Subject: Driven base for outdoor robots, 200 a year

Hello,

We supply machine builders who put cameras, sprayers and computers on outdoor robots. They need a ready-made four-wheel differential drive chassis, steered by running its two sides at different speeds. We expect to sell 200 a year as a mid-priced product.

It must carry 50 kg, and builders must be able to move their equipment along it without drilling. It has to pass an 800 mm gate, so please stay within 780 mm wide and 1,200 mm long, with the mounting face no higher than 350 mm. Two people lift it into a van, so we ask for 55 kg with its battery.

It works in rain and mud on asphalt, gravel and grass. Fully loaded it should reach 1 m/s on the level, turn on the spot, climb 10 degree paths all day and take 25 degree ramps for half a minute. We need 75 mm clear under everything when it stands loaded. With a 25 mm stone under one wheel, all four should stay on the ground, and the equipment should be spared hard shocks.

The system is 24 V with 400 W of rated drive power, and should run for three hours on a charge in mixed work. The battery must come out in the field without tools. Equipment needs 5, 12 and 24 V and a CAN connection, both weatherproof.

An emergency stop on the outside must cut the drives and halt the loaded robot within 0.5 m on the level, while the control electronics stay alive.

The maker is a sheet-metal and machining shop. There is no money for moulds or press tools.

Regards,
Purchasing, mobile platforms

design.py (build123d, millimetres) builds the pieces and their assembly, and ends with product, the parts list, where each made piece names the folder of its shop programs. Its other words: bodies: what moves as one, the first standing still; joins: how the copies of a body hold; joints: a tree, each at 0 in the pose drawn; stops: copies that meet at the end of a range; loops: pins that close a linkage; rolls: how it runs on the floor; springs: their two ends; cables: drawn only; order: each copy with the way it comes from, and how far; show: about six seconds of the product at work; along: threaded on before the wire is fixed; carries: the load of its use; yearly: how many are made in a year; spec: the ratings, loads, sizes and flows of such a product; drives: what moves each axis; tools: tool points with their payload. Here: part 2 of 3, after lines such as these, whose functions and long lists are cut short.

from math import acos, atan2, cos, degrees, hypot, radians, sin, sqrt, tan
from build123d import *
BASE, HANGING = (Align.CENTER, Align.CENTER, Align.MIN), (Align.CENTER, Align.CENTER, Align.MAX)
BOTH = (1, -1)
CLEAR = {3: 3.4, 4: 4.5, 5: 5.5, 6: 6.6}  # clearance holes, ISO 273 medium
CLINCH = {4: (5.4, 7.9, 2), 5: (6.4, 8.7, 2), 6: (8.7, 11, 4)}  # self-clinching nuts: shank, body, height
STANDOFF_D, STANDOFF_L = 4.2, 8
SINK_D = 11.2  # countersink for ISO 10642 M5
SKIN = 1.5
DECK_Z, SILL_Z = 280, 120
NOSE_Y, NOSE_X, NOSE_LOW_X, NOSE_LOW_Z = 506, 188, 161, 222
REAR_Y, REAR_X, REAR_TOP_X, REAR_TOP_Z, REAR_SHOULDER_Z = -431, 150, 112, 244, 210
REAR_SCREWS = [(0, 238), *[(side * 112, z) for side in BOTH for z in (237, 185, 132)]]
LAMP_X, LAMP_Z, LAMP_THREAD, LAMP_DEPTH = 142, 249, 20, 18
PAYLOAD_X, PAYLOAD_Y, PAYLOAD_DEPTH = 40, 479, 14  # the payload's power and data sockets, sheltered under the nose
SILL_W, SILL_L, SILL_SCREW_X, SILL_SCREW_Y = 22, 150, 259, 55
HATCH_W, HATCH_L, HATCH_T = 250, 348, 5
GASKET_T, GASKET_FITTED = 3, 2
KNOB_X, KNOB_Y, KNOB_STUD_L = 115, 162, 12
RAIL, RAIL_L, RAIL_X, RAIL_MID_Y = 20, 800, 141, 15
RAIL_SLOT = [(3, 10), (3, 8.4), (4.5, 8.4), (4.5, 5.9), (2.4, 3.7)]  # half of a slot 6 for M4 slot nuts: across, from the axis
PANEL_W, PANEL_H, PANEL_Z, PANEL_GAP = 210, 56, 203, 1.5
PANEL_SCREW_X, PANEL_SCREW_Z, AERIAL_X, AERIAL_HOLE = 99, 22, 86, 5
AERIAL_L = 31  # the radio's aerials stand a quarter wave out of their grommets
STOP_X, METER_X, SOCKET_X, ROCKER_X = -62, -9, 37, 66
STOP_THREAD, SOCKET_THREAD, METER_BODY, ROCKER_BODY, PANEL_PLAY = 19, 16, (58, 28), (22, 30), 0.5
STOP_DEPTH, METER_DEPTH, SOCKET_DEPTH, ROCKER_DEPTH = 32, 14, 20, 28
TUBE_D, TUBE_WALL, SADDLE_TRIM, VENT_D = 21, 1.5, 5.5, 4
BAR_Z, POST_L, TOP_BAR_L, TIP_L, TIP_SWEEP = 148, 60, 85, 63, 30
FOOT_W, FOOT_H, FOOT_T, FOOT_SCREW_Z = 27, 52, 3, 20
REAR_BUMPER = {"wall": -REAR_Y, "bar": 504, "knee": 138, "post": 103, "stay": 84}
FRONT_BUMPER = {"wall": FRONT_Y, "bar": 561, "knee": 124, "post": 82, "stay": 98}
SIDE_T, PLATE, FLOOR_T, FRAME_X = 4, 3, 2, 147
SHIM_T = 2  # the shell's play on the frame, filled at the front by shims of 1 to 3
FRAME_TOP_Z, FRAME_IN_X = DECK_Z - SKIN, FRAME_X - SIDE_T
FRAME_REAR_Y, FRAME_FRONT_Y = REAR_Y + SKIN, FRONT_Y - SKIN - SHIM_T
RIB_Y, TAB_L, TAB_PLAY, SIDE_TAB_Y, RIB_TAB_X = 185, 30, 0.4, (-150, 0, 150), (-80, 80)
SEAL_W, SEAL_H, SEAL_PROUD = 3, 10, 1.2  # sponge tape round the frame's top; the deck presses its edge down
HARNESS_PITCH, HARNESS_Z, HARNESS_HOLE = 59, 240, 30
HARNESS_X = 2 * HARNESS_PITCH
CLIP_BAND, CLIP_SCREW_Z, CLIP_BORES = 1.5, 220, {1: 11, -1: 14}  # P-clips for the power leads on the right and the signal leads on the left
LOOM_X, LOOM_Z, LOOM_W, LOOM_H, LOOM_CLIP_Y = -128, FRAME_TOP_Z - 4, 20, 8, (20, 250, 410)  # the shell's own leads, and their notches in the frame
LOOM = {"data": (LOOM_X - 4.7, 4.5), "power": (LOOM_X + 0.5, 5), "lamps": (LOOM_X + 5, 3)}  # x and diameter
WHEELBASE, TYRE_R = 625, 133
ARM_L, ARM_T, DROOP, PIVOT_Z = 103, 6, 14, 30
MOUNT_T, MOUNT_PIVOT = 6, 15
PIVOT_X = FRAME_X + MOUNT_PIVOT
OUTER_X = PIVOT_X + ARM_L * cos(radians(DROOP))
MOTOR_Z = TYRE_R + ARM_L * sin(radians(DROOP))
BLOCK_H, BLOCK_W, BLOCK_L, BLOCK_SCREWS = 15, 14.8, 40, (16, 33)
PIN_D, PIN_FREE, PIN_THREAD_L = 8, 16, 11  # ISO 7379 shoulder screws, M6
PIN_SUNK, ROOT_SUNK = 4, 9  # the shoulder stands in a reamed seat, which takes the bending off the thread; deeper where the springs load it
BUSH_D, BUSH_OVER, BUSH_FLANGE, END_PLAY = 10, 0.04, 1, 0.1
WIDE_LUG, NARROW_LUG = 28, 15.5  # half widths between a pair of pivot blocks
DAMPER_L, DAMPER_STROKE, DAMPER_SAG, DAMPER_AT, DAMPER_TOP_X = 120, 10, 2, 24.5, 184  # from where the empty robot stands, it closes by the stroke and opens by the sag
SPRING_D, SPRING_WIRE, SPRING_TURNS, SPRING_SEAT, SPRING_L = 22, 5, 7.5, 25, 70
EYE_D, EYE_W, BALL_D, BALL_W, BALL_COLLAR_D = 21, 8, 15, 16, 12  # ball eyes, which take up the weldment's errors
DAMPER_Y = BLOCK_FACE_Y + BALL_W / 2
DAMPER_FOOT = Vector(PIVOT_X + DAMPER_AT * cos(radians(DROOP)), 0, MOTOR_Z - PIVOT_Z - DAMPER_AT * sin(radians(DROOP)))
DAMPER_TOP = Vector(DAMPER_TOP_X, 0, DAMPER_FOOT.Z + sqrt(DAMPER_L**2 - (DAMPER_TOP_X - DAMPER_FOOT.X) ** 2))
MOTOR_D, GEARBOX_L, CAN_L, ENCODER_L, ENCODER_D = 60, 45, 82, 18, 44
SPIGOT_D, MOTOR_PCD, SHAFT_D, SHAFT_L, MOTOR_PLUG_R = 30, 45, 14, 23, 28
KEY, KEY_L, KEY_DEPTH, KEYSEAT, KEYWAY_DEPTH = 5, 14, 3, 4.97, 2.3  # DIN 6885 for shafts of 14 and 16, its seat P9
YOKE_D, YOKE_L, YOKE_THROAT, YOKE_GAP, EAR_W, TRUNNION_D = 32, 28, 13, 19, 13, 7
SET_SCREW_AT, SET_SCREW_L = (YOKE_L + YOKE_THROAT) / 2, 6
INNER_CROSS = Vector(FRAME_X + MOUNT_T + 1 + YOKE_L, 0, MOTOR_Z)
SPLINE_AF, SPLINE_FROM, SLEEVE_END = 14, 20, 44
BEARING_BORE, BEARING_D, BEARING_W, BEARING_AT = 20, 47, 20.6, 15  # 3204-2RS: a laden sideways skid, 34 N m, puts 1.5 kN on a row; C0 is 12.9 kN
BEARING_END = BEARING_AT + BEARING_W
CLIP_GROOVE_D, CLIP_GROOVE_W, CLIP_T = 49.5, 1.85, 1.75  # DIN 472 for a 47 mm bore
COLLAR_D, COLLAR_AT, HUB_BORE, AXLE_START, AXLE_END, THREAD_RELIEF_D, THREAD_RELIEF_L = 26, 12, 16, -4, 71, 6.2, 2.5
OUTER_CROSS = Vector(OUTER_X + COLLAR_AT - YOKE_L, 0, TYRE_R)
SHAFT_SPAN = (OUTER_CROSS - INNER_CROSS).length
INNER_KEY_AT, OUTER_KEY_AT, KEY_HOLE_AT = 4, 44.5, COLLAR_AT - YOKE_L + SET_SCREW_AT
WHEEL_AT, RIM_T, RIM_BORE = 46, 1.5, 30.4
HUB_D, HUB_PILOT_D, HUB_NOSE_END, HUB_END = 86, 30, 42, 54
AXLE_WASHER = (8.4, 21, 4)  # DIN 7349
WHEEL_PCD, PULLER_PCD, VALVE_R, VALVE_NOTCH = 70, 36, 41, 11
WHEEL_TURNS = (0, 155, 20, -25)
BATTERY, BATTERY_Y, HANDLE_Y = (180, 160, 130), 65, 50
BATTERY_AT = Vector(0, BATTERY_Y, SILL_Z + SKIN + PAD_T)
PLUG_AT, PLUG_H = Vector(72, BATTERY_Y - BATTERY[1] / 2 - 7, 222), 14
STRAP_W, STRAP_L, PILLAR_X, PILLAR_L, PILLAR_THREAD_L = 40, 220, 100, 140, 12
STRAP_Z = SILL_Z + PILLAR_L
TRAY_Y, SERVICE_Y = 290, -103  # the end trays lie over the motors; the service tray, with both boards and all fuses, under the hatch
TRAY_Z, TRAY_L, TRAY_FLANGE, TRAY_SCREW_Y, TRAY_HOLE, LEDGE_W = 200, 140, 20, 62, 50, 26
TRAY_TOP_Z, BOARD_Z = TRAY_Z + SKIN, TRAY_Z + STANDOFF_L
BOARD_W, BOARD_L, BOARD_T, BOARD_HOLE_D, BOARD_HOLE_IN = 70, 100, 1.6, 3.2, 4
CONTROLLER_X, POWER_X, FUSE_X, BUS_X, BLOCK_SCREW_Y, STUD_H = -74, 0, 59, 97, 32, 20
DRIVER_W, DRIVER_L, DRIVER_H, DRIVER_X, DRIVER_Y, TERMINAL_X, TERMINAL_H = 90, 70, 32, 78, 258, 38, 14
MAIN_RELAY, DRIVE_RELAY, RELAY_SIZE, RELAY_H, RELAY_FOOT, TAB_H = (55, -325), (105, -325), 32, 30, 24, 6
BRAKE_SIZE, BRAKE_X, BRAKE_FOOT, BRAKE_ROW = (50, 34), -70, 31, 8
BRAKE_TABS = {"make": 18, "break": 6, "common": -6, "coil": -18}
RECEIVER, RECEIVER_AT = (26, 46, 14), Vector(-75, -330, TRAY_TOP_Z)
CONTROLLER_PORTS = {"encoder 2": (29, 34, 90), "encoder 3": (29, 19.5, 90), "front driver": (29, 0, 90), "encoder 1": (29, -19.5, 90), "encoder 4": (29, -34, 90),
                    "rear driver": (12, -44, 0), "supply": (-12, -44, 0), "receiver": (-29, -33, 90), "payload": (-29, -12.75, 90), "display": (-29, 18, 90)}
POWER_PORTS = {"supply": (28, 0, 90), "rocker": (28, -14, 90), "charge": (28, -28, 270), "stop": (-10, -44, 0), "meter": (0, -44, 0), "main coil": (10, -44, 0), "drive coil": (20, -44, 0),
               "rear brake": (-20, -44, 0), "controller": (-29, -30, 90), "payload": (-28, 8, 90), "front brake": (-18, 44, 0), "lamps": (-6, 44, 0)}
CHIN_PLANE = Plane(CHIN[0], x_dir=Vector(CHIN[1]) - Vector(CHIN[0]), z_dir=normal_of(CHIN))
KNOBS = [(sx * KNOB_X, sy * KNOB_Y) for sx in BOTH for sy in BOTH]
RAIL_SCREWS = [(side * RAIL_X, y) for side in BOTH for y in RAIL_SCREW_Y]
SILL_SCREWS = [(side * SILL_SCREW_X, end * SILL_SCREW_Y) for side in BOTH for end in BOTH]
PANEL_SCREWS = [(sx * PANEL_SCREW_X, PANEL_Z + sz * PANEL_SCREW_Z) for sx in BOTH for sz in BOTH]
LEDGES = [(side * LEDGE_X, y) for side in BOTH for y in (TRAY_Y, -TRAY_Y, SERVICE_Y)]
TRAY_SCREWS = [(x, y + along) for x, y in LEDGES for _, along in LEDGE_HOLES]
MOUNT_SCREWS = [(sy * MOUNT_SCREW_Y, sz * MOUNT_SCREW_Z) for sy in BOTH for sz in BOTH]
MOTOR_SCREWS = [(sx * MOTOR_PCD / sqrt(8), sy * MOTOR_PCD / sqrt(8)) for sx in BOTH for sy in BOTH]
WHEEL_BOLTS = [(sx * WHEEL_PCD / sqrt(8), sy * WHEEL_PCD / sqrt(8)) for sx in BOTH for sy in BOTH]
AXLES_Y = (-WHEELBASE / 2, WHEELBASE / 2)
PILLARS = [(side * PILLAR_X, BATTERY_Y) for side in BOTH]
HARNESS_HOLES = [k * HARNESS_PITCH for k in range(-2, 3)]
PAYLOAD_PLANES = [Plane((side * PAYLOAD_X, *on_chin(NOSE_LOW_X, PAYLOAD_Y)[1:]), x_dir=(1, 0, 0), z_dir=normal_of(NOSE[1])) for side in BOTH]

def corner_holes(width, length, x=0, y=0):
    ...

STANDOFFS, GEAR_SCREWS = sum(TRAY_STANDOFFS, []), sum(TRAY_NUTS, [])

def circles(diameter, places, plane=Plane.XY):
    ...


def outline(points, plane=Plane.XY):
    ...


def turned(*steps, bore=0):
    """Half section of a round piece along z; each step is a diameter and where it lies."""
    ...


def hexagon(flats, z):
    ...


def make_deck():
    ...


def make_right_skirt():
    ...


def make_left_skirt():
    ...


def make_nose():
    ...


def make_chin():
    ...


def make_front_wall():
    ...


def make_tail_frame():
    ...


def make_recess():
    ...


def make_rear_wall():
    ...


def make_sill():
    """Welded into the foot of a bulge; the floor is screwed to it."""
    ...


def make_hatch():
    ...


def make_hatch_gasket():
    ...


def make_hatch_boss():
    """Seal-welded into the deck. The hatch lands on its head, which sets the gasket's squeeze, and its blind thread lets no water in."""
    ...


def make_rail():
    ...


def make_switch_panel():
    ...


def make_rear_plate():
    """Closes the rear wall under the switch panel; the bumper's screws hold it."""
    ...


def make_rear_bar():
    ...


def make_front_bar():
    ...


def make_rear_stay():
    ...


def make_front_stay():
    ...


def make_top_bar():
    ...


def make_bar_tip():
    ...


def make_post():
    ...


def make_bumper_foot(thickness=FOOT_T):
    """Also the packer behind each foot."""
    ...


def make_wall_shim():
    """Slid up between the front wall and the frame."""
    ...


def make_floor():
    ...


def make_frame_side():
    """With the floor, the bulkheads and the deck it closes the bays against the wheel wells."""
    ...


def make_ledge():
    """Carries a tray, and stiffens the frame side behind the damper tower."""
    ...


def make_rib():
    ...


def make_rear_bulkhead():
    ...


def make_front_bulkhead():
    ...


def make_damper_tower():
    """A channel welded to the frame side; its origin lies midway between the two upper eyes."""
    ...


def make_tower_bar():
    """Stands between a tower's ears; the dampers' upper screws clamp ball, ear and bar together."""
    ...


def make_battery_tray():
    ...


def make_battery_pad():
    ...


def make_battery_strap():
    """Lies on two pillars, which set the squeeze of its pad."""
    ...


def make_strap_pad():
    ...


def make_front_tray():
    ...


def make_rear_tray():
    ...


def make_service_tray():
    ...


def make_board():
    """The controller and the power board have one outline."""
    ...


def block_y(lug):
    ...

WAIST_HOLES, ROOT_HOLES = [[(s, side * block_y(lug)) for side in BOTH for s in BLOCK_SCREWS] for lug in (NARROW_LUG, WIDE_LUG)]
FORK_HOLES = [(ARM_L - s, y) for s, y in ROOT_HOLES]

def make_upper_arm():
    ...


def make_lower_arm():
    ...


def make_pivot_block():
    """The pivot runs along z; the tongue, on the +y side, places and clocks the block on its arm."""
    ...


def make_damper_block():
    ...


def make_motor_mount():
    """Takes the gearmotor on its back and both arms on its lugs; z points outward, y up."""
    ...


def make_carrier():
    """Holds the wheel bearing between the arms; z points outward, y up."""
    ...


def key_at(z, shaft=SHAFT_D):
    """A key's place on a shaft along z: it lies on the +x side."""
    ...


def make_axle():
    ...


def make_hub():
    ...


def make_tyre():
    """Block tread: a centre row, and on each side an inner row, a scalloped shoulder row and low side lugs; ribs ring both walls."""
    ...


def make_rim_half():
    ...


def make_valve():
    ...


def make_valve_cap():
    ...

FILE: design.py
def make_gearbox():
    with BuildPart() as gearbox:
        revolve(turned((MOTOR_D, -GEARBOX_L), (MOTOR_D, -1), (MOTOR_D - 2, 0), (SPIGOT_D - 0.03, 0), (SPIGOT_D - 0.03, 2.5), (SPIGOT_D - 1, 3)), Axis.Z)
        revolve(turned((SHAFT_D + 0.05, 3), (SHAFT_D + 0.05, -16), (30, -16), (30, -22)), Axis.Z, mode=Mode.SUBTRACT)
        extrude(circles(5, MOTOR_SCREWS), amount=-12, mode=Mode.SUBTRACT)
    return gearbox.part


def make_output_shaft():
    with BuildPart() as shaft:
        revolve(turned((29.8, -21.9), (29.8, -16.05), (SHAFT_D - 0.02, -16.05), (SHAFT_D - 0.02, SHAFT_L - 0.5), (SHAFT_D - 1, SHAFT_L)), Axis.Z)
        with BuildSketch(key_at(SHAFT_L - 1 - KEY_L / 2)):
            SlotOverall(KEY_L, KEYSEAT)
        extrude(amount=KEY, mode=Mode.SUBTRACT)
    return shaft.part


def make_motor():
    with BuildPart() as motor:
        revolve(turned((MOTOR_D - 2, 0), (MOTOR_D, -1), (MOTOR_D, 2 - CAN_L), (MOTOR_D - 4, -CAN_L)), Axis.Z)
    return motor.part


def make_encoder():
    """The encoder's cap carries the keyed sockets for the motor's and the encoder's leads."""
    with BuildPart() as cap:
        revolve(turned((ENCODER_D, 0), (ENCODER_D, 2 - ENCODER_L), (ENCODER_D - 4, -ENCODER_L)), Axis.Z)
        with Locations((-5.5, MOTOR_PLUG_R / 2, -ENCODER_L / 2), (6.5, MOTOR_PLUG_R / 2, -ENCODER_L / 2)):
            Box(10, MOTOR_PLUG_R - 1, 8)
    return cap.part


def fork():
    """Two ears round a cross at the origin, with their pins along y; the hub lies toward -z."""
    with BuildPart() as ears:
        with BuildSketch(Plane.XZ):
            Circle(EAR_W / 2)
            Rectangle(EAR_W, YOKE_THROAT, align=(Align.CENTER, Align.MAX))
            Circle(TRUNNION_D / 2 + 0.02, mode=Mode.SUBTRACT)
        extrude(amount=YOKE_D / 2, both=True)
        revolve(turned((YOKE_D, -YOKE_THROAT), (YOKE_D, EAR_W / 2 - 2.5), (YOKE_D - 5, EAR_W / 2)), Axis.Z, mode=Mode.INTERSECT)
        Box(YOKE_D, YOKE_GAP, 2 * YOKE_L, mode=Mode.SUBTRACT)
    return ears.part


def make_end_yoke():
    with BuildPart() as yoke:
        add(fork())
        revolve(turned((YOKE_D, -YOKE_THROAT), (YOKE_D, 1 - YOKE_L), (YOKE_D - 2, -YOKE_L), bore=SHAFT_D), Axis.Z)
        with BuildSketch():
            Rectangle(SHAFT_D / 2 + KEYWAY_DEPTH, KEY, align=(Align.MIN, Align.CENTER))
        extrude(amount=-YOKE_L, mode=Mode.SUBTRACT)
        extrude(circles(5, [(0, -SET_SCREW_AT)], Plane.YZ), amount=YOKE_D, mode=Mode.SUBTRACT)
    return yoke.part


def make_cross():
    with BuildPart() as cross:
        for turn in ((90, 0, 0), (0, 90, 0)):
            Cylinder(TRUNNION_D / 2, YOKE_D - 1, rotation=turn)
        Box(YOKE_GAP - 0.1, 9, 9)
        Box(9, YOKE_GAP - 0.1, 9)
    return cross.part


def make_sleeve_yoke():
    with BuildPart() as yoke:
        add(fork())
        revolve(turned((YOKE_D, -YOKE_THROAT), (YOKE_D, -SLEEVE_END)), Axis.Z)
        extrude(hexagon(SPLINE_AF + 0.06, 3 - SPLINE_FROM), amount=-SLEEVE_END, mode=Mode.SUBTRACT)
    return yoke.part


def make_spline_yoke():
    with BuildPart() as yoke:
        add(fork())
        revolve(turned((YOKE_D, -YOKE_THROAT), (YOKE_D, SLEEVE_END + 3 - SHAFT_SPAN)), Axis.Z)
        extrude(hexagon(SPLINE_AF, -YOKE_THROAT), amount=SPLINE_FROM + YOKE_THROAT - SHAFT_SPAN)
    return yoke.part


def damper_eye(z):
    with BuildPart() as eye:
        with Locations((0, 0, z)):
            Cylinder(EYE_D / 2, EYE_W, rotation=(90, 0, 0))
            Sphere(BALL_D / 2 + 0.04, rotation=(90, 0, 0), mode=Mode.SUBTRACT)
    return eye.part


def make_eye_ball():
    with BuildPart() as ball:
        Sphere(BALL_D / 2)
        Cylinder(BALL_COLLAR_D / 2, BALL_W)
        Hole(8.1 / 2)
    return ball.part


DAMPER_GLAND = 60  # where the cylinder begins, above the lower eye


def make_damper_rod():
    buffer, piston = DAMPER_GLAND - DAMPER_STROKE, DAMPER_GLAND + 6 + DAMPER_SAG
    with BuildPart() as rod:
        add(damper_eye(0))
        revolve(turned((7.5, 9), (7.5, SPRING_SEAT - 3), (28, SPRING_SEAT - 3), (28, SPRING_SEAT), (14, SPRING_SEAT), (14, buffer), (6, buffer),
                       (6, piston), (11.95, piston), (11.95, piston + 6)), Axis.Z)
    return rod.part


def make_damper_body():
    collar = SPRING_SEAT + SPRING_L
    with BuildPart() as body:
        add(damper_eye(DAMPER_L))
        revolve(turned((16, DAMPER_GLAND), (16, collar), (28, collar), (28, collar + 4), (16, collar + 4), (16, collar + 8), (7.5, collar + 12), (7.5, DAMPER_L - 9)), Axis.Z)
        revolve(turned((6.05, DAMPER_GLAND), (6.05, DAMPER_GLAND + 6), (12, DAMPER_GLAND + 6), (12, collar)), Axis.Z, mode=Mode.SUBTRACT)
    return body.part


def make_spring():
    rise = (SPRING_L - SPRING_WIRE) / SPRING_TURNS
    with BuildPart() as spring:
        with BuildLine():
            coil = Helix(rise, SPRING_L - SPRING_WIRE, SPRING_D / 2, center=(0, 0, SPRING_WIRE / 2))
        with BuildSketch(Plane(coil @ 0, z_dir=coil % 0)):
            Circle(SPRING_WIRE / 2)
        sweep(is_frenet=True)
    return spring.part


def make_knob():
    """Its top stays 2 below the rails' face, so that a payload plate clears it."""
    with BuildPart() as knob:
        with BuildSketch(Plane.XY.offset(5)) as lobes:
            Circle(8.7)
            with PolarLocations(7.7, 6):
                Circle(3.3)
            fillet(lobes.vertices(), 2)
        extrude(amount=6)
        chamfer(knob.edges().group_by(Axis.Z)[-1], 1)
        revolve(turned((4, -KNOB_STUD_L), (5, 0.5 - KNOB_STUD_L), (5, 0), (12, 0), (13, 5)), Axis.Z)
    return knob.part


def make_tube_plug():
    """Its origin lies on the tube's end."""
    bore = TUBE_D - 2 * TUBE_WALL
    ribs = [step for z in (-9, -6, -3) for step in ((bore - 2, z - 1), (bore + 0.3, z), (bore + 0.3, z + 0.5), (bore - 2, z + 0.5))]
    with BuildPart() as plug:
        revolve(turned(*ribs, (bore - 2, 0), (TUBE_D - 0.5, 0), (TUBE_D - 0.5, 0.5), (TUBE_D - 2, 1)), Axis.Z)
        revolve(turned((bore - 5, -10), (bore - 5, -1)), Axis.Z, mode=Mode.SUBTRACT)
    return plug.part


def make_lamp():
    with BuildPart() as lamp:
        revolve(turned((LAMP_THREAD, -LAMP_DEPTH), (LAMP_THREAD, 0), (27, 0), (27, 1.5), (24, 3.5)), Axis.Z)
        revolve(turned((12, -2), (20, 2), (20, 3.5)), Axis.Z, mode=Mode.SUBTRACT)
    return lamp.part


def make_lamp_lens():
    with BuildPart() as lens:
        revolve(turned((20, 2), (20, 3.5), (16, 4.6), (8, 5.4)), Axis.Z)
    return lens.part


def make_panel_nut(thread, flats):
    with BuildPart() as nut:
        extrude(hexagon(flats, 0), amount=3)
        Hole(thread / 2)
    return nut.part


def make_stop_switch():
    with BuildPart() as switch:
        revolve(turned((17, -STOP_DEPTH), (17, -14), (STOP_THREAD, -14), (STOP_THREAD, 0), (24, 0), (24, 3), (21, 4), (21, 11)), Axis.Z)
        revolve(turned((12.05, 11), (12.05, 8), (15, 8), (15, 2)), Axis.Z, mode=Mode.SUBTRACT)
    return switch.part


def make_stop_button():
    with BuildPart() as button:
        revolve(turned((14.9, 6), (14.9, 8), (12, 8), (12, 15), (24.5, 15), (24.5, 23), (22, 25.5), (14, 27)), Axis.Z)
    return button.part


def make_meter():
    with BuildPart() as meter:
        with BuildSketch():
            RectangleRounded(61, 34, 2.5)
        extrude(amount=3)
        with BuildSketch():
            Rectangle(*METER_BODY)
        extrude(amount=-METER_DEPTH)
        with Locations((0, 1, 3)):
            Box(41, 13, 2, mode=Mode.SUBTRACT)
        with Locations((12, -11, 3)):
            Cylinder(2, 1)
        with Locations(*[(side * METER_BODY[0] / 2, 0, -SKIN - 2) for side in BOTH]):
            Box(1.6, 8, 4)
    return meter.part


def make_meter_display():
    with BuildPart() as display:
        with Locations((0, 1, 2)):
            Box(41, 13, 0.8, align=BASE)
    return display.part


def make_charge_socket():
    with BuildPart() as socket:
        revolve(turned((SOCKET_THREAD, -SOCKET_DEPTH), (SOCKET_THREAD, 0), (21, 0), (21, 2), (SOCKET_THREAD, 2), (SOCKET_THREAD, 8)), Axis.Z)
        revolve(turned((12, 8), (12, -4)), Axis.Z, mode=Mode.SUBTRACT)
        extrude(circles(2, [(3, 0), (-3, 0)], Plane.XY.offset(-4)), amount=8)
    return socket.part


def make_socket_cap():
    with BuildPart() as cap:
        revolve(turned((25, 2), (25, 9.5), (22, 11)), Axis.Z)
        revolve(turned((SOCKET_THREAD - 0.4, 2), (SOCKET_THREAD - 0.4, 8)), Axis.Z, mode=Mode.SUBTRACT)
        with Locations((0, -13, 8)):
            Box(8, 5, 2)
    return cap.part


def make_payload_socket():
    with BuildPart() as socket:
        revolve(turned((SOCKET_THREAD, -PAYLOAD_DEPTH), (SOCKET_THREAD, 0), (21, 0), (21, 2), (19, 3)), Axis.Z)
        revolve(turned((12, 3), (12, -6)), Axis.Z, mode=Mode.SUBTRACT)
        with Locations((0, 0, -6)):
            Cylinder(4, 8, align=BASE)
    return socket.part


def make_rocker_switch():
    with BuildPart() as switch:
        with BuildSketch():
            RectangleRounded(29, 38, 3)
        extrude(amount=5)
        with BuildSketch():
            Rectangle(*ROCKER_BODY)
        extrude(amount=-ROCKER_DEPTH)
        with Locations((0, 0, 5)):
            Box(19, 26, 8, mode=Mode.SUBTRACT)
        with Locations(*[(0, end * ROCKER_BODY[1] / 2, -SKIN - 2) for end in BOTH]):
            Box(8, 1.6, 4)
    return switch.part


def make_rocker():
    with BuildPart() as rocker:
        extrude(outline([(-12.5, 1), (12.5, 1), (12.5, 7), (0, 8), (-12.5, 11.5)], Plane.YZ), amount=9.3, both=True)
    return rocker.part


def make_rocker_boot():
    with BuildPart() as boot:
        with BuildSketch(Plane.XY.offset(5)):
            RectangleRounded(25, 33, 2.5)
        extrude(amount=8.5)
        fillet(boot.edges().group_by(Axis.Z)[-1], 1.5)
        with Locations((0, 0, 5)):
            Box(22, 30, 7.5, align=BASE, mode=Mode.SUBTRACT)
    return boot.part


def make_battery():
    """Two webbing handles on top; its socket looks up beside the rear face."""
    mouth = PLUG_AT - BATTERY_AT
    with BuildPart() as battery:
        Box(*BATTERY, align=BASE)
        fillet(battery.edges(), 5)
        with BuildSketch(*[Plane.XZ.offset(end * HANDLE_Y) for end in BOTH]):
            with Locations((0, BATTERY[2])):
                RectangleRounded(110, 40, 15)
                RectangleRounded(106, 36, 13, mode=Mode.SUBTRACT)
        extrude(amount=10, both=True)
        with Locations(mouth):
            Box(24, 14, 20, align=HANGING)
            Box(20, 9, 8, align=HANGING, mode=Mode.SUBTRACT)
    return battery.part


def make_battery_plug():
    with BuildPart() as plug:
        Box(20.04, 9.04, 8, align=HANGING)
        Box(22, 11, PLUG_H, align=BASE)
    return plug.part


def make_strap_pillar():
    with BuildPart() as pillar:
        extrude(hexagon(8, 0), amount=PILLAR_L)
        revolve(turned((5, PILLAR_L), (5, PILLAR_L + PILLAR_THREAD_L - 0.6), (3.8, PILLAR_L + PILLAR_THREAD_L)), Axis.Z)
        Cylinder(2.5, PILLAR_THREAD_L, align=BASE, mode=Mode.SUBTRACT)
    return pillar.part


def make_driver():
    with BuildPart() as driver:
        with BuildSketch():
            RectangleRounded(DRIVER_W, DRIVER_L, 2)
            add(circles(BOARD_HOLE_D, corner_holes(DRIVER_W, DRIVER_L)), mode=Mode.SUBTRACT)
        extrude(amount=BOARD_T)
        for x, y, size in ((-TERMINAL_X, 0, (12, 40, TERMINAL_H)), (TERMINAL_X, 0, (12, 22, TERMINAL_H)), (0, 30, (22, 6, 7))):
            with Locations((x, y, BOARD_T)):
                Box(*size, align=BASE)
    return driver.part


def make_driver_sink():
    with BuildPart() as sink:
        Box(54, 46, 4, align=BASE)
        with GridLocations(6.5, 0, 9, 1):
            Box(2, 46, DRIVER_H - BOARD_T, align=BASE)
    return sink.part


def make_relay():
    with BuildPart() as relay:
        Box(RELAY_SIZE, RELAY_SIZE, RELAY_H, align=BASE)
        with BuildSketch():
            with Locations((0, -RELAY_FOOT / 2)):
                SlotCenterToCenter(RELAY_FOOT, 13, rotation=90)
            add(circles(CLEAR[4], [(0, -RELAY_FOOT)]), mode=Mode.SUBTRACT)
        extrude(amount=2)
        with Locations((-9, 6, RELAY_H), (9, 6, RELAY_H), (0, -9, RELAY_H)):
            Box(11, 11, TAB_H, align=BASE)
    return relay.part


def make_brake_relay():
    """A row of tabs for each of an axle's two motors."""
    with BuildPart() as relay:
        Box(*BRAKE_SIZE, RELAY_H, align=BASE)
        with BuildSketch():
            SlotCenterToCenter(2 * BRAKE_FOOT, 13)
            add(circles(CLEAR[4], [(side * BRAKE_FOOT, 0) for side in BOTH]), mode=Mode.SUBTRACT)
        extrude(amount=2)
        with Locations(*[(x, row * BRAKE_ROW, RELAY_H) for x in BRAKE_TABS.values() for row in BOTH]):
            Box(5, 9, TAB_H, align=BASE)
    return relay.part


def terminal_base():
    with BuildPart() as base:
        with BuildSketch():
            RectangleRounded(20, 2 * BLOCK_SCREW_Y + 12, 4)
            add(circles(CLEAR[4], [(0, end * BLOCK_SCREW_Y) for end in BOTH]), mode=Mode.SUBTRACT)
        extrude(amount=2)
        Box(20, 52, 10, align=BASE)
    return base.part


FUSE_STUDS, BUS_STUDS = (17, 3, -17), (19.5, 6.5, -6.5, -19.5)


def make_fuse_holder():
    """Its cover hides the studs and both fuses."""
    with BuildPart() as holder:
        add(terminal_base())
        Box(26, 52, STUD_H, align=BASE)
        chamfer(holder.edges().group_by(Axis.Z)[-1], 2)
    return holder.part


def make_bus_bar():
    with BuildPart() as bar:
        add(terminal_base())
        extrude(circles(9, [(0, y) for y in BUS_STUDS]), amount=STUD_H - 5)
        extrude(circles(5, [(0, y) for y in BUS_STUDS]), amount=STUD_H)
    return bar.part


def make_receiver():
    with BuildPart() as receiver:
        Box(*RECEIVER, align=BASE)
        chamfer(receiver.edges().group_by(Axis.Z)[-1], 1.5)
    return receiver.part


def make_grommet(hole, wall, lip=2):
    with BuildPart() as grommet:
        z, flange, rim = wall / 2, hole + 2 * lip, 0.75 * lip
        revolve(turned((flange, -z - rim), (flange, -z), (hole, -z), (hole, z), (flange, z), (flange, z + rim), bore=max(hole - 4, 1.5)), Axis.Z)
    return grommet.part


def make_seal(length, dents=()):
    """Along x, with its origin on the deck's underside; it closes round the leads that lie on it."""
    with BuildPart() as seal:
        with BuildSketch(Plane.XZ):
            with Locations((0, SEAL_PROUD)):
                Rectangle(length, SEAL_H, align=(Align.CENTER, Align.MAX))
            for x, d in dents:
                with Locations((x, 0)):
                    SlotCenterToCenter(2 * (FRAME_TOP_Z - LOOM_Z), d, rotation=90, mode=Mode.SUBTRACT)
        extrude(amount=SEAL_W / 2, both=True)
    return seal.part


def make_loom_clip():
    with BuildPart() as clip:
        with BuildSketch(Plane.XZ):
            Rectangle(LOOM_W, LOOM_H)
            RectangleRounded(LOOM_W - 4, LOOM_H - 2.4, 1, mode=Mode.SUBTRACT)
        extrude(amount=10, both=True)
    return clip.part


def make_harness_clip(bore):
    """Its origin lies under the screw, on the wall that it is screwed to."""
    reach, r = HARNESS_Z - CLIP_SCREW_Z, bore / 2 + CLIP_BAND
    with BuildPart() as clip:
        with BuildSketch(Plane.XZ):
            with Locations((reach, r)):
                Circle(r)
            with Locations((-6, 0)):
                Rectangle(reach + 6, CLIP_BAND, align=(Align.MIN, Align.MIN))
            with Locations((reach, r)):
                Circle(bore / 2 + 0.05, mode=Mode.SUBTRACT)
        extrude(amount=6, both=True)
        extrude(circles(CLEAR[4], [(0, 0)]), amount=CLIP_BAND, mode=Mode.SUBTRACT)
    return clip.part


# ---------------------------------------------------------------- standard parts


def shank(d, length):
    return [(d * 0.78, -length), (d, 0.12 * d - length), (d, 0)]


def make_cap_screw(d, length):
    head, key = {4: (7, 3), 5: (8.5, 4), 6: (10, 5), 8: (13, 6)}[d]
    with BuildPart() as screw:
        revolve(turned(*shank(d, length), (head, 0), (head, 0.9 * d), (0.9 * head, d)), Axis.Z)
        extrude(hexagon(key, d), amount=-0.55 * d, mode=Mode.SUBTRACT)
    return screw.part


def make_button_screw(d, length):
    with BuildPart() as screw:
        revolve(turned(*shank(d, length), (1.9 * d, 0), (1.9 * d, 0.08 * d), (1.72 * d, 0.22 * d), (0.8 * d, 0.55 * d)), Axis.Z)
        extrude(hexagon({3: 2, 4: 2.5, 5: 3}[d], 0.55 * d), amount=-0.35 * d, mode=Mode.SUBTRACT)
    return screw.part


def make_sunk_screw(length):
    with BuildPart() as screw:
        revolve(turned((4, -length), (5, 0.5 - length), (5, (5 - SINK_D) / 2), (SINK_D, 0)), Axis.Z)
        extrude(hexagon(3, 0), amount=-2, mode=Mode.SUBTRACT)
    return screw.part


def make_set_screw():
    with BuildPart() as screw:
        revolve(turned(*shank(5, SET_SCREW_L)), Axis.Z)
        extrude(hexagon(2.5, 0), amount=-2.3, mode=Mode.SUBTRACT)
    return screw.part


def make_pivot_screw(sunk):
    """Its origin is where the shoulder seats."""
    length = PIN_FREE + sunk
    with BuildPart() as screw:
        revolve(turned(*shank(6, PIN_THREAD_L), (PIN_D - 0.03, 0), (PIN_D - 0.03, length), (13, length), (13, length + 5), (12, length + 5.5)), Axis.Z)
        extrude(hexagon(4, length + 5.5), amount=-3.3, mode=Mode.SUBTRACT)
    return screw.part


def make_locknut(d):
    flats, body, height = {5: (8, 4.7, 6.2), 6: (10, 5.2, 7), 8: (13, 6.8, 9.2)}[d]
    with BuildPart() as nut:
        extrude(hexagon(flats, 0), amount=body)
        revolve(turned((0.94 * flats, body), (0.8 * flats, height)), Axis.Z)
        Hole(d / 2)
    return nut.part


def make_wing_nut():
    wing = [(4.6, 2.3), (9.7, 6.5), (12.5, 11.5), (8.5, 13), (4, 6.5)]
    with BuildPart() as nut:
        revolve(turned((10, 0), (8, 6.5)), Axis.Z)
        extrude(outline(wing + [(-x, z) for x, z in reversed(wing)], Plane.XZ), amount=1, both=True)
        Hole(2.5)
    return nut.part


def make_ring(bore, outside, height):
    with BuildPart() as ring:
        revolve(turned((outside, 0), (outside, height), bore=bore), Axis.Z)
    return ring.part


def make_clinch_nut(d):
    neck, body, height = CLINCH[d]
    with BuildPart() as nut:
        revolve(turned((neck, -0.9), (neck, 0), (body, 0), (body, height), bore=d), Axis.Z)
    return nut.part

def make_stud():
    with BuildPart() as stud:
        revolve(turned((5, 0), (5, 11.4), (3.8, 12)), Axis.Z)
    return stud.part


def make_bush():
    with BuildPart() as bush:
        revolve(turned((15, 0), (15, BUSH_FLANGE), (BUSH_D + BUSH_OVER, BUSH_FLANGE), (BUSH_D + BUSH_OVER, 14.5), (BUSH_D - 0.6, 15), bore=PIN_D + 0.03), Axis.Z)
    return bush.part


def make_key():
    with BuildPart() as key:
        with BuildSketch():
            SlotOverall(KEY_L, KEY)
        extrude(amount=KEY)
    return key.part


def make_circlip():
    with BuildPart() as clip:
        with BuildSketch():
            Circle(CLIP_GROOVE_D / 2)
            Circle(CLIP_GROOVE_D / 2 - 4.4, mode=Mode.SUBTRACT)
            Rectangle(CLIP_GROOVE_D, 12, align=(Align.MIN, Align.CENTER), mode=Mode.SUBTRACT)
        extrude(amount=CLIP_T)
    return clip.part


SLOT_NUT_T, SLOT_NUT_LIP = 2.3, RAIL / 2 - RAIL_SLOT[1][1]


def make_slot_nut():
    """Its origin lies on the face that bears on the slot's lips."""
    with BuildPart() as nut:
        Box(8.4, 12, SLOT_NUT_T, align=BASE)
        with Locations((0, 0, -1.2)):
            Box(5.7, 12, 1.2, align=BASE)
        Hole(2)
    return nut.part


# ---------------------------------------------------------------- places


def facing(at, way, x_dir=None):
    """Puts a piece's origin at a point and its z along a direction."""
    return Location(Plane(at, x_dir=x_dir, z_dir=way))


X, Y, Z = Vector(1, 0, 0), Vector(0, 1, 0), Vector(0, 0, 1)
ORIGIN = Location()
ABOUT_FACE = Rot(0, 0, 180)
FLIPPED = Rot(0, 180, 0)

# A corner is laid out on the right side, about its axle; the left ones are the same turned about.
CORNER_NAMES = ("rear right", "front right", "front left", "rear left")
CORNERS = [Pos(0, AXLES_Y[0]), Pos(0, AXLES_Y[1]), Pos(0, AXLES_Y[1]) * ABOUT_FACE, Pos(0, AXLES_Y[0]) * ABOUT_FACE]
LOWER, UPPER = [Pos(PIVOT_X, 0, MOTOR_Z + k * PIVOT_Z) * Rot(0, DROOP, 0) for k in (-1, 1)]
MOUNT, CARRIER = facing((FRAME_X, 0, MOTOR_Z), X, Y), facing((OUTER_X, 0, TYRE_R), X, Y)
# the four pivots: arm, distance along it, half width of the lug
PIVOTS = [(LOWER, 0, WIDE_LUG), (LOWER, ARM_L, WIDE_LUG), (UPPER, 0, NARROW_LUG), (UPPER, ARM_L, WIDE_LUG)]
BLOCKS = [arm * facing((s, side * block_y(lug), 0), (-X if s else X).cross(Z if arm is UPPER else -Z), -X if s else X) for arm, s, lug in PIVOTS for side in BOTH]
BUSHES = [arm * facing((s, side * (lug + END_PLAY), 0), side * Y) for arm, s, lug in PIVOTS for side in BOTH]
ROOT_SCREWS = [LOWER * facing((0, side * (WIDE_LUG - ROOT_SUNK), 0), side * Y) for side in BOTH]
PIVOT_SCREWS = [arm * facing((s, side * (lug - PIN_SUNK), 0), side * Y) for arm, s, lug in PIVOTS[1:] for side in BOTH]
EYES = [facing(eye + side * DAMPER_Y * Y, side * Y) for eye in (DAMPER_FOOT, DAMPER_TOP) for side in BOTH]
DAMPERS = [facing(DAMPER_FOOT + side * DAMPER_Y * Y, DAMPER_TOP - DAMPER_FOOT, Y.cross(DAMPER_TOP - DAMPER_FOOT)) for side in BOTH]
# the screws through blocks and arms: z runs from the head to the nut
ARM_BOLTS = [LOWER * Pos(x, y, -BLOCK_H / 2 - ARM_T) for x, y in ROOT_HOLES + FORK_HOLES] + [UPPER * Pos(x, y, -BLOCK_H / 2) for x, y in FORK_HOLES]
WAIST_BOLTS = [UPPER * Pos(x, y, BLOCK_H / 2 + ARM_T) * FLIPPED for x, y in WAIST_HOLES]


def drive_line(turn):
    """Places of what turns with a wheel that stands at this angle."""
    motor, axle = MOUNT * Rot(0, 0, turn), CARRIER * Rot(0, 0, turn)
    key_side, along = Plane(motor).x_dir, (OUTER_CROSS - INNER_CROSS).normalized()
    end_pin = X.cross(key_side)
    mid_pin = end_pin.cross(along).normalized()
    yokes = [facing(INNER_CROSS, X, key_side), facing(OUTER_CROSS, -X, key_side)]
    return {"motor": motor, "axle": axle, "yokes": yokes, "end pin": end_pin, "mid pin": mid_pin, "along": along, "key side": key_side,
            "crosses": [facing(at, mid_pin.cross(end_pin), mid_pin) for at in (INNER_CROSS, OUTER_CROSS)],
            "sleeve": facing(INNER_CROSS, -along, along.cross(mid_pin)), "spline": facing(OUTER_CROSS, along, along.cross(mid_pin)),
            "keys": [motor * Location(key_at(SHAFT_L - 1 - KEY_L / 2)), axle * Location(key_at(INNER_KEY_AT)), axle * Location(key_at(OUTER_KEY_AT, HUB_BORE))],
            "set screws": [yoke * facing((SHAFT_D / 2 - KEY_DEPTH + KEY + SET_SCREW_L, 0, -SET_SCREW_AT), X) for yoke in yokes]}


DRIVE_LINES = [drive_line(turn) for turn in WHEEL_TURNS]


def corners(part, *places):
    return [corner * place * part for corner in CORNERS for place in places]


def turning(part, name, *shifts):
    """Copies on each corner's drive line."""
    return [corner * place * shift * part for corner, line in zip(CORNERS, DRIVE_LINES)
            for place in (line[name] if isinstance(line[name], list) else [line[name]]) for shift in shifts or [ORIGIN]]


# A bumper is laid out facing forward about the middle of its low bar; the rear one is turned about.
BUMPERS = [(ABOUT_FACE * Pos(0, REAR_BUMPER["bar"], BAR_Z), REAR_BUMPER), (Pos(0, FRONT_BUMPER["bar"], BAR_Z), FRONT_BUMPER)]
KNEES = [(place * Pos(0, 0, z) * hand * Pos(b["knee"], 0), z) for place, b in BUMPERS for z in (0, POST_L) for hand in (ORIGIN, FLIPPED)]
STAYS = [place * facing((side * b["stay"], 0, 0), X, -Y) for place, b in BUMPERS for side in BOTH]
FEET = [place * facing((side * b["stay"], b["wall"] - b["bar"], 0), Y, X) for place, b in BUMPERS for side in BOTH]
TIPS = [knee * Rot(0, 0, -TIP_SWEEP) for knee, _ in KNEES]
TUBE_ENDS = [tip * facing((TIP_L, 0, 0), X) for tip in TIPS] + [knee * facing((-TOP_BAR_L, 0, 0), -X) for knee, z in KNEES if z]
FOOT_BOLTS = [foot * Pos(0, k * FOOT_SCREW_Z) for foot in FEET for k in BOTH]

PANEL = facing((0, REAR_Y, PANEL_Z), -Y, X)
BEHIND_PANEL = Pos(0, 0, -SKIN) * FLIPPED
LAMPS = [facing((side * LAMP_X, NOSE_Y, LAMP_Z), Y, X) for side in BOTH]
HATCH_Z = DECK_Z + GASKET_FITTED
SEAL_WASHER = (4.3, 9, 0.8)
CLIPS = [facing((side * FRAME_IN_X, BATTERY_Y, CLIP_SCREW_Z), -side * X, Z) for side in BOTH]
DRIVERS = [Pos(DRIVER_X, end * DRIVER_Y, BOARD_Z) for end in BOTH]
RIB_GROMMETS = [(x, RIB_Y) for x in (-HARNESS_X, HARNESS_X)] + [(x, -RIB_Y) for x in HARNESS_HOLES]
PAYLOAD_SOCKETS = [Location(plane) for plane in PAYLOAD_PLANES]


def mirrored(v):
    return Vector(-v.X, v.Y, v.Z)


CHINS = [Location(CHIN_PLANE), facing(mirrored(CHIN_PLANE.origin - CHIN_PLANE.z_dir * SKIN), -mirrored(CHIN_PLANE.z_dir), mirrored(CHIN_PLANE.x_dir))]

if __name__ == "__main__":
    frame_side, rib, sill, chin, rail, foot, board = make_frame_side(), make_rib(), make_sill(), make_chin(), make_rail(), make_bumper_foot(), make_board()
    top_bar, bar_tip, post, rear_stay, front_stay = make_top_bar(), make_bar_tip(), make_post(), make_rear_stay(), make_front_stay()
    knob, lamp, lens, lamp_nut, driver, sink, relay = make_knob(), make_lamp(), make_lamp_lens(), make_panel_nut(LAMP_THREAD, 26), make_driver(), make_driver_sink(), make_relay()
    m4_clinch, m5_clinch, m5_nut, m6_nut = make_clinch_nut(4), make_clinch_nut(5), make_locknut(5), make_locknut(6)
    m3_button, m4_button, m5_button, m4_cap, m5_cap = make_button_screw(3, 6), make_button_screw(4, 6), make_button_screw(5, 8), make_cap_screw(4, 8), make_cap_screw(5, 16)
    standoff, stud, slot_nut = make_ring(3, STANDOFF_D, STANDOFF_L), make_stud(), make_slot_nut()
    rim_half, rib_grommet, tray_grommet = make_rim_half(), make_grommet(HARNESS_HOLE, PLATE), make_grommet(TRAY_HOLE, SKIN)
    ledge, shim, hatch_boss, seal_washer, rail_screw = make_ledge(), make_wall_shim(), make_hatch_boss(), make_ring(*SEAL_WASHER), make_button_screw(4, 8)
    side_seal, loom_clip, aerial_grommet, tube_plug = make_seal(FRAME_FRONT_Y - FRAME_REAR_Y), make_loom_clip(), make_grommet(AERIAL_HOLE, SKIN, 1), make_tube_plug()
    brake_relay, pillar, wing_nut, payload_socket, socket_nut = make_brake_relay(), make_strap_pillar(), make_wing_nut(), make_payload_socket(), make_panel_nut(SOCKET_THREAD, 19)
    assembly = Compound(children=[
        Pos(0, 0, SILL_Z) * make_floor(),  # Floor-1
        *[facing((x, 0, 0), X, Y) * frame_side for x in (FRAME_IN_X, -FRAME_X)],  # Frame side
        *[facing((0, end * RIB_Y, 0), -Y, X) * rib for end in BOTH],  # Rib
        facing((0, FRAME_REAR_Y, 0), -Y, X) * make_rear_bulkhead(),  # Rear bulkhead-1
        facing((0, FRAME_FRONT_Y, 0), -Y, X) * make_front_bulkhead(),  # Front bulkhead-1
        *corners(make_damper_tower(), Pos(DAMPER_TOP)),  # Damper tower
        *corners(make_tower_bar(), facing(DAMPER_TOP, Y)),  # Tower bar
        *[Pos(x, y, TRAY_Z) * ledge for x, y in LEDGES],  # Ledge
        Pos(0, BATTERY_Y, SILL_Z) * make_battery_tray(),  # Battery tray-1
        *corners(make_clinch_nut(6), *[MOUNT * Pos(y, z, -SIDE_T) * FLIPPED for y, z in MOUNT_SCREWS]),  # Mount nut
        *[bolt * Pos(0, 0, -SKIN - (SIDE_T if k < 4 else SHIM_T + PLATE)) * FLIPPED * m5_clinch for k, bolt in enumerate(FOOT_BOLTS)],  # Bumper nut
        *[Pos(x, y, SILL_Z - FLOOR_T) * stud for x, y in PILLARS],  # Strap stud
        *[facing((x, y, HARNESS_Z), Y) * rib_grommet for x, y in RIB_GROMMETS],  # Rib grommet
        CLIPS[0] * make_harness_clip(CLIP_BORES[1]),  # Power clip-1
        CLIPS[1] * make_harness_clip(CLIP_BORES[-1]),  # Signal clip-1
        *[clip * Pos(0, 0, CLIP_BAND) * m4_button for clip in CLIPS],  # Clip screw
        *[Pos(side * (FRAME_X + SEAL_W / 2), (FRAME_FRONT_Y + FRAME_REAR_Y) / 2, FRAME_TOP_Z) * Rot(0, 0, 90) * side_seal for side in BOTH],  # Side seal
        Pos(0, FRAME_REAR_Y + SIDE_T + SEAL_W / 2, FRAME_TOP_Z) * make_seal(2 * FRAME_IN_X),  # Rear seal-1
        Pos(0, FRAME_FRONT_Y - PLATE - SEAL_W / 2, FRAME_TOP_Z) * make_seal(2 * FRAME_IN_X, LOOM.values()),  # Front seal-1

        *corners(make_motor_mount(), MOUNT),  # Motor mount
        *corners(make_cap_screw(6, 16), *[MOUNT * Pos(y, z, MOUNT_T) for y, z in MOUNT_SCREWS]),  # Mount screw
        *corners(make_gearbox(), MOUNT),  # Gearbox
        *corners(make_motor(), MOUNT * Pos(0, 0, -GEARBOX_L)),  # Motor
        *corners(make_encoder(), MOUNT * Pos(0, 0, -GEARBOX_L - CAN_L)),  # Encoder
        *turning(make_output_shaft(), "motor"),  # Output shaft
        *corners(make_sunk_screw(14), *[MOUNT * Pos(x, y, MOUNT_T) for x, y in MOTOR_SCREWS]),  # Motor screw
        *turning(make_end_yoke(), "yokes"),  # End yoke
        *turning(make_cross(), "crosses"),  # Cross
        *turning(make_sleeve_yoke(), "sleeve"),  # Sleeve yoke
        *turning(make_spline_yoke(), "spline"),  # Spline yoke
        *turning(make_key(), "keys"),  # Key
        *turning(make_set_screw(), "set screws"),  # Set screw
        *turning(make_axle(), "axle"),  # Axle
        *corners(make_carrier(), CARRIER),  # Carrier
        *corners(make_ring(28.5, BEARING_D, BEARING_W), CARRIER * Pos(0, 0, BEARING_AT)),  # Bearing outer ring
        *corners(make_ring(BEARING_BORE, 28, BEARING_W), CARRIER * Pos(0, 0, BEARING_AT)),  # Bearing inner ring
        *corners(make_circlip(), CARRIER * Pos(0, 0, BEARING_END)),  # Circlip

        *corners(make_lower_arm(), LOWER * Pos(0, 0, -BLOCK_H / 2 - ARM_T)),  # Lower arm
        *corners(make_upper_arm(), UPPER * Pos(0, 0, BLOCK_H / 2)),  # Upper arm
        *corners(make_damper_block(), *BLOCKS[:2]),  # Damper block
        *corners(make_pivot_block(), *BLOCKS[2:]),  # Pivot block
        *corners(make_bush(), *BUSHES),  # Pivot bush
        *corners(make_cap_screw(5, 30), *[bolt * FLIPPED for bolt in ARM_BOLTS]),  # Block screw
        *corners(make_sunk_screw(30), *[bolt * FLIPPED for bolt in WAIST_BOLTS]),  # Waist screw
        *corners(m5_nut, *[bolt * Pos(0, 0, BLOCK_H + ARM_T) for bolt in ARM_BOLTS + WAIST_BOLTS]),  # Block nut
        *corners(make_pivot_screw(ROOT_SUNK), *ROOT_SCREWS),  # Root screw
        *corners(make_pivot_screw(PIN_SUNK), *PIVOT_SCREWS),  # Pivot screw
        *corners(make_eye_ball(), *EYES),  # Eye ball
        *corners(make_cap_screw(8, 30), *[eye * Pos(0, 0, BALL_W / 2) for eye in EYES]),  # Eye screw
        *corners(make_damper_body(), *DAMPERS),  # Damper body
        *corners(make_damper_rod(), *DAMPERS),  # Damper rod
        *corners(make_spring(), *[damper * Pos(0, 0, SPRING_SEAT) for damper in DAMPERS]),  # Spring

        *turning(make_hub(), "axle"),  # Hub
        *turning(rim_half, "axle", Pos(0, 0, WHEEL_AT)),  # Outer rim
        *turning(rim_half, "axle", Pos(0, 0, WHEEL_AT) * FLIPPED),  # Inner rim
        *corners(make_tyre(), CARRIER * Pos(0, 0, WHEEL_AT)),  # Tyre
        *turning(make_valve(), "axle", Pos(0, VALVE_R, WHEEL_AT + RIM_T)),  # Valve
        *turning(make_valve_cap(), "axle", Pos(0, VALVE_R, WHEEL_AT + RIM_T)),  # Valve cap
        *turning(make_cap_screw(6, 20), "axle", *[Pos(x, y, WHEEL_AT - RIM_T) * FLIPPED for x, y in WHEEL_BOLTS]),  # Wheel bolt
        *turning(m6_nut, "axle", *[Pos(x, y, HUB_END) for x, y in WHEEL_BOLTS]),  # Wheel nut
        *turning(make_ring(*AXLE_WASHER), "axle", Pos(0, 0, HUB_END)),  # Axle washer
        *turning(make_locknut(8), "axle", Pos(0, 0, HUB_END + AXLE_WASHER[2])),  # Axle nut

        Pos(0, 0, TRAY_Z) * make_front_tray(),  # Front tray-1
        Pos(0, 0, TRAY_Z) * make_rear_tray(),  # Rear tray-1
        Pos(0, 0, TRAY_Z) * make_service_tray(),  # Service tray-1
        *[Pos(x, y, TRAY_TOP_Z) * m4_button for x, y in TRAY_SCREWS],  # Tray screw
        *[Pos(0, end * WHEELBASE / 2, TRAY_Z + SKIN / 2) * tray_grommet for end in BOTH],  # Tray grommet
        *[Pos(x, y, TRAY_Z) * standoff for x, y in STANDOFFS],  # Standoff
        *[Pos(x, y, TRAY_Z) * FLIPPED * m4_clinch for x, y in GEAR_SCREWS],  # Tray nut
        Pos(CONTROLLER_X, SERVICE_Y, BOARD_Z) * board,  # Controller board-1
        Pos(POWER_X, SERVICE_Y, BOARD_Z) * board,  # Power board-1
        *[place * driver for place in DRIVERS],  # Motor driver
        *[place * Pos(0, 0, BOARD_T) * sink for place in DRIVERS],  # Driver heat sink
        *[Pos(x, y, BOARD_Z + BOARD_T) * m3_button for x, y in STANDOFFS],  # Board screw
        *[Pos(x, y, TRAY_TOP_Z) * relay for x, y in (MAIN_RELAY, DRIVE_RELAY)],  # Relay
        *[Pos(BRAKE_X, end * DRIVER_Y, TRAY_TOP_Z) * brake_relay for end in BOTH],  # Brake relay
        Pos(FUSE_X, SERVICE_Y, TRAY_TOP_Z) * make_fuse_holder(),  # Fuse holder-1
        Pos(BUS_X, SERVICE_Y, TRAY_TOP_Z) * make_bus_bar(),  # Bus bar-1
        *[Pos(x, y, TRAY_TOP_Z + 2) * m4_cap for x, y in GEAR_SCREWS],  # Switchgear screw
        Pos(RECEIVER_AT) * make_receiver(),  # Receiver-1
        Pos(0, BATTERY_Y, SILL_Z + SKIN) * make_battery_pad(),  # Battery pad-1
        Pos(BATTERY_AT) * make_battery(),  # Battery-1
        Pos(PLUG_AT) * make_battery_plug(),  # Battery plug-1
        *[Pos(x, y, SILL_Z) * pillar for x, y in PILLARS],  # Strap pillar
        Pos(0, BATTERY_Y, STRAP_Z) * make_battery_strap(),  # Battery strap-1
        Pos(0, BATTERY_Y, STRAP_Z) * make_strap_pad(),  # Strap pad-1
        *[Pos(x, y, STRAP_Z + PLATE) * wing_nut for x, y in PILLARS],  # Strap nut

        PANEL * make_switch_panel(),  # Switch panel-1
        *[facing((x, REAR_Y, z), -Y) * m4_cap for x, z in PANEL_SCREWS],  # Panel screw
        PANEL * Pos(STOP_X, 0) * make_stop_switch(),  # Stop switch-1
        PANEL * Pos(STOP_X, 0) * make_stop_button(),  # Stop button-1
        PANEL * Pos(STOP_X, 0) * BEHIND_PANEL * make_panel_nut(STOP_THREAD, 22),  # Stop switch nut-1
        PANEL * Pos(METER_X, 0) * make_meter(),  # Battery meter-1
        PANEL * Pos(METER_X, 0) * make_meter_display(),  # Meter display-1
        PANEL * Pos(SOCKET_X, 0) * make_charge_socket(),  # Charge socket-1
        PANEL * Pos(SOCKET_X, 0) * make_socket_cap(),  # Socket cap-1
        *[place * BEHIND_PANEL * socket_nut for place in (PANEL * Pos(SOCKET_X, 0), *PAYLOAD_SOCKETS)],  # Socket nut
        *[PANEL * Pos(side * AERIAL_X, 0, -SKIN / 2) * aerial_grommet for side in BOTH],  # Antenna grommet
        PANEL * Pos(ROCKER_X, 0) * make_rocker_switch(),  # Main switch-1
        PANEL * Pos(ROCKER_X, 0) * make_rocker(),  # Rocker-1
        PANEL * Pos(ROCKER_X, 0) * make_rocker_boot(),  # Rocker boot-1
        facing((0, REAR_Y, SILL_Z), -Y, X) * make_rear_plate(),  # Rear plate-1

        ORIGIN * make_deck(),  # Deck-1
        ORIGIN * make_right_skirt(),  # Right skirt-1
        ORIGIN * make_left_skirt(),  # Left skirt-1
        ORIGIN * make_nose(),  # Nose-1
        *[place * chin for place in CHINS],  # Chin
        ORIGIN * make_front_wall(),  # Front wall-1
        ORIGIN * make_tail_frame(),  # Tail frame-1
        ORIGIN * make_recess(),  # Recess-1
        ORIGIN * make_rear_wall(),  # Rear wall-1
        *[hand * Pos(SILL_SCREW_X, 0, SILL_Z) * sill for hand in (ORIGIN, ABOUT_FACE)],  # Sill
        *[Pos(x, y, SILL_Z + SKIN) * m5_clinch for x, y in SILL_SCREWS],  # Sill nut
        *[Pos(x, y, SILL_Z - FLOOR_T) * FLIPPED * m5_button for x, y in SILL_SCREWS],  # Sill screw
        *[facing((x, REAR_Y, z), -Y) * m3_button for x, z in REAR_SCREWS],  # Rear wall screw
        *[place * lamp for place in LAMPS],  # Lamp
        *[place * lens for place in LAMPS],  # Lamp lens
        *[place * BEHIND_PANEL * lamp_nut for place in LAMPS],  # Lamp nut
        PAYLOAD_SOCKETS[0] * payload_socket,  # Data socket-1
        PAYLOAD_SOCKETS[1] * payload_socket,  # Power socket-1
        *[Pos(LOOM_X, y, LOOM_Z) * loom_clip for y in LOOM_CLIP_Y],  # Loom clip
        *[facing((side * RAIL_X, RAIL_MID_Y, DECK_Z + RAIL / 2), Y, X) * rail for side in BOTH],  # Rail
        *[Pos(x, y, DECK_Z + SLOT_NUT_LIP) * slot_nut for x, y in RAIL_SCREWS],  # Slot nut
        *[Pos(x, y, DECK_Z - SKIN) * FLIPPED * seal_washer for x, y in RAIL_SCREWS],  # Sealing washer
        *[Pos(x, y, DECK_Z - SKIN - SEAL_WASHER[2]) * FLIPPED * rail_screw for x, y in RAIL_SCREWS],  # Rail screw
        *[Pos(x, y, HATCH_Z) * hatch_boss for x, y in KNOBS],  # Hatch boss
        Pos(0, 0, HATCH_Z) * make_hatch(),  # Hatch-1
        Pos(0, 0, HATCH_Z) * make_hatch_gasket(),  # Hatch gasket-1
        *[Pos(x, y, HATCH_Z + HATCH_T) * knob for x, y in KNOBS],  # Hatch knob

        BUMPERS[0][0] * make_rear_bar(),  # Rear bar-1
        BUMPERS[1][0] * make_front_bar(),  # Front bar-1
        *[knee * top_bar for knee, z in KNEES if z],  # Top bar
        *[place * bar_tip for place in TIPS],  # Bar tip
        *[place * tube_plug for place in TUBE_ENDS],  # Tube plug
        *[place * facing((side * b["post"], 0, 0), X, Z) * post for place, b in BUMPERS for side in BOTH],  # Post
        *[place * rear_stay for place in STAYS[:2]],  # Rear stay
        *[place * front_stay for place in STAYS[2:]],  # Front stay
        *[place * Pos(0, 0, FOOT_T) * foot for place in FEET],  # Bumper foot
        *[place * foot for place in FEET],  # Foot packer
        *[place * Pos(0, 0, -SKIN - SHIM_T) * shim for place in FEET[2:]],  # Wall shim
        *[bolt * Pos(0, 0, 2 * FOOT_T) * m5_cap for bolt in FOOT_BOLTS],  # Bumper screw
    ])


# ---------------------------------------------------------------- cables

# Supply rails
#   24 V, 80 A    battery (own protection and thermistor), XT90 plug, 80 A fuse, main relay, drive relay; every return goes to the bus bar; 10 mm2
#   24 V, 72 A    drives: 6 mm2 and 36 A to each driver; 2.5 mm2 to each motor (7.2 A rated; its driver limits it to 18 A)
#   24 V, 5 A     7.5 A fuse in the main fuse's holder, power board, rocker; 1 to 1.5 mm2. From there a 3 A fuse feeds the payload, and a 1 A one the meter and all coils
#   12 V, 2 A     power board: both lamps, the payload's power socket
#   5 V, 2 A      power board: the payload's power socket, whose one return contact carries all three outlets, 7 A
#   5 V, 1 A      a converter of its own: controller, and through it the four encoders and the receiver
#   29.4 V, 5 A   charging: socket, blocking diodes (its pins are dead without a charger), 7.5 A fuse, battery
# The rocker switches the logic and the main relay. The coils of the drive relay and of both brake relays lie in series with the stop button's closed
# contact and a transistor that the controller must hold on and that a charger turns off. When they drop, the drivers lose their supply, and the brake
# relays' back contacts take each motor off its driver and short it: laden, the robot stops from 1.2 m/s within 0.4 m, and switched off it creeps down
# 8 degrees at under 0.1 m/s. The front driver runs motors 2 and 3, the rear one 1 and 4, by PWM and direction; each reports its motors' currents, from
# which the controller derates a hot motor, and brakes by shorting instead of charging above 29.4 V. Each encoder has its own timer input.
# Plugs: on the power board each pin-out has a plug of its own. Supply VH 2-way, rocker VH 3-way, payload VH 4-way, charging XT30, drive and brake coils
# XH 2-way, lamps XH 3-way, controller XH 5-way, main coil and meter PH 2-way, stop button PH 3-way. On the controller the payload's data lead is XH 6-way.


def lead(d, colour, *path):
    """A cable along straight runs, bent at a little over three diameters."""
    points, radius = [Vector(p) for p in path], 3.3 * d
    through = [(points[0], points[1] - points[0])]
    for a, b, c in zip(points, points[1:], points[2:]):
        u, v = (b - a).normalized(), (c - b).normalized()
        back = radius * tan(radians(u.get_angle(v)) / 2)
        for p, way in ((b - u * back, u), (b + v * back, v)):
            if min((p - q).length for q in (through[-1][0], points[-1])) > 1:
                through.append((p, way))
    through.append((points[-1], points[-1] - points[-2]))
    return {"d": d, "finish": f"{colour} rubber", "through": [["frame", [round(v, 1) for v in p], [round(v, 3) for v in way.normalized()]] for p, way in through]}


def over(start, level, end, *via):
    """Up from one terminal, across at a level, and down on to another; a point on the way may set a new level."""
    path = [start, (*start[:2], level)]
    for x, y, *z in via:
        level = z[0] if z else level
        path.append((x, y, level))
    return [*path, (*end[:2], level), end]


def port(name):
    return (CONTROLLER_X + CONTROLLER_PORTS[name][0], SERVICE_Y + CONTROLLER_PORTS[name][1], BOARD_Z + BOARD_T)


def outlet(name, pin=0):
    x, y, turn = POWER_PORTS[name]
    return (POWER_X + x + (0 if turn else pin), SERVICE_Y + y + (pin if turn else 0), BOARD_Z + BOARD_T)


def terminal(end, side, y):
    return (DRIVER_X + side * TERMINAL_X, end * (DRIVER_Y + y), BOARD_Z + BOARD_T + TERMINAL_H)


def relay_pin(relay, x, y):
    return (relay[0] + x, relay[1] + y, TRAY_TOP_Z + RELAY_H + TAB_H)


def brake_tab(end, name, row, along=0):
    return relay_pin((BRAKE_X, end * DRIVER_Y), BRAKE_TABS[name], end * (row * BRAKE_ROW + along))

def motor_socket(corner, y):
    return tuple((CORNERS[corner] * MOUNT * Pos(y, MOTOR_PLUG_R - 0.5, -GEARBOX_L - CAN_L - ENCODER_L / 2)).position)


def aft(x, level):
    """From the service tray through a grommet of the rear rib."""
    return [(x, 12 - RIB_Y, level), (x, -12 - RIB_Y, level)]


def fore(side, dx, level):
    """Past the battery, through the clip and the front rib's grommet of a side."""
    at_clip, at_rib = side * (FRAME_IN_X - CLIP_BAND - CLIP_BORES[side] / 2) + dx, side * HARNESS_X + dx
    return [(at_clip, BATTERY_Y - 95, level), (at_clip, BATTERY_Y + 35, level), (at_rib, RIB_Y - 20, level), (at_rib, RIB_Y + 15, level)]


def to_panel(start, level, at_rib, lane, x, depth, *via):
    """Through the middle grommet, and low along the rear tray to the back of the switch panel."""
    low = TRAY_TOP_Z + 9
    return [start, *[(*p[:2], level) for p in (start, *via)], *aft(at_rib, level), (lane, -235, low), (lane, -364, low), (x, -380, PANEL_Z), (x, REAR_Y + depth, PANEL_Z)]


def to_motor(k):
    """Four leads: driver to the make and break tabs of the brake relay, and its common and break tabs to the motor."""
    end, row = (1 if k in (1, 2) else -1), (-1 if k < 2 else 1)
    poles, levels = ((-3, -8) if k % 2 else (-8, -3)), ((260, 264) if k < 2 else (249, 249))
    return [lead(3.2, "red", *over(terminal(end, -1, 15 * row), 249, brake_tab(end, "make", row))),
            lead(3.2, "black", *over(terminal(end, -1, 5 * row), 254, brake_tab(end, "break", row, -2))),
            lead(3.2, "red", *over(brake_tab(end, "common", row), levels[0], motor_socket(k, poles[0]))),
            lead(3.2, "black", *over(brake_tab(end, "break", row, 2), levels[1], motor_socket(k, poles[1])))]


def in_loom(name, start, level, end_y, *nose):
    """Clipped under the deck, so that it comes off with the shell once its plug is pulled through the hatch."""
    x, d = LOOM[name]
    return lead(d, "black", start, (*start[:2], level), (x, -10, LOOM_Z), (x, end_y, LOOM_Z), *nose)


def behind(socket):
    return [tuple((socket * Pos(0, 0, -PAYLOAD_DEPTH - reach)).position) for reach in (20, 0)]


def aerial(side):
    x, (own, y, z) = side * AERIAL_X, RECEIVER_AT + (5 * side, -RECEIVER[1] / 2, RECEIVER[2] / 2)
    return lead(1.2, "grey", (own, y, z), (own, -368, z), (own, -372, 194), (x, -388, 194 if side > 0 else PANEL_Z), (x, -408, PANEL_Z), (x, REAR_Y - AERIAL_L, PANEL_Z))


FUSE_IN, FUSE_BRANCH, FUSE_OUT = [(FUSE_X, SERVICE_Y + y, TRAY_TOP_Z + STUD_H) for y in FUSE_STUDS]
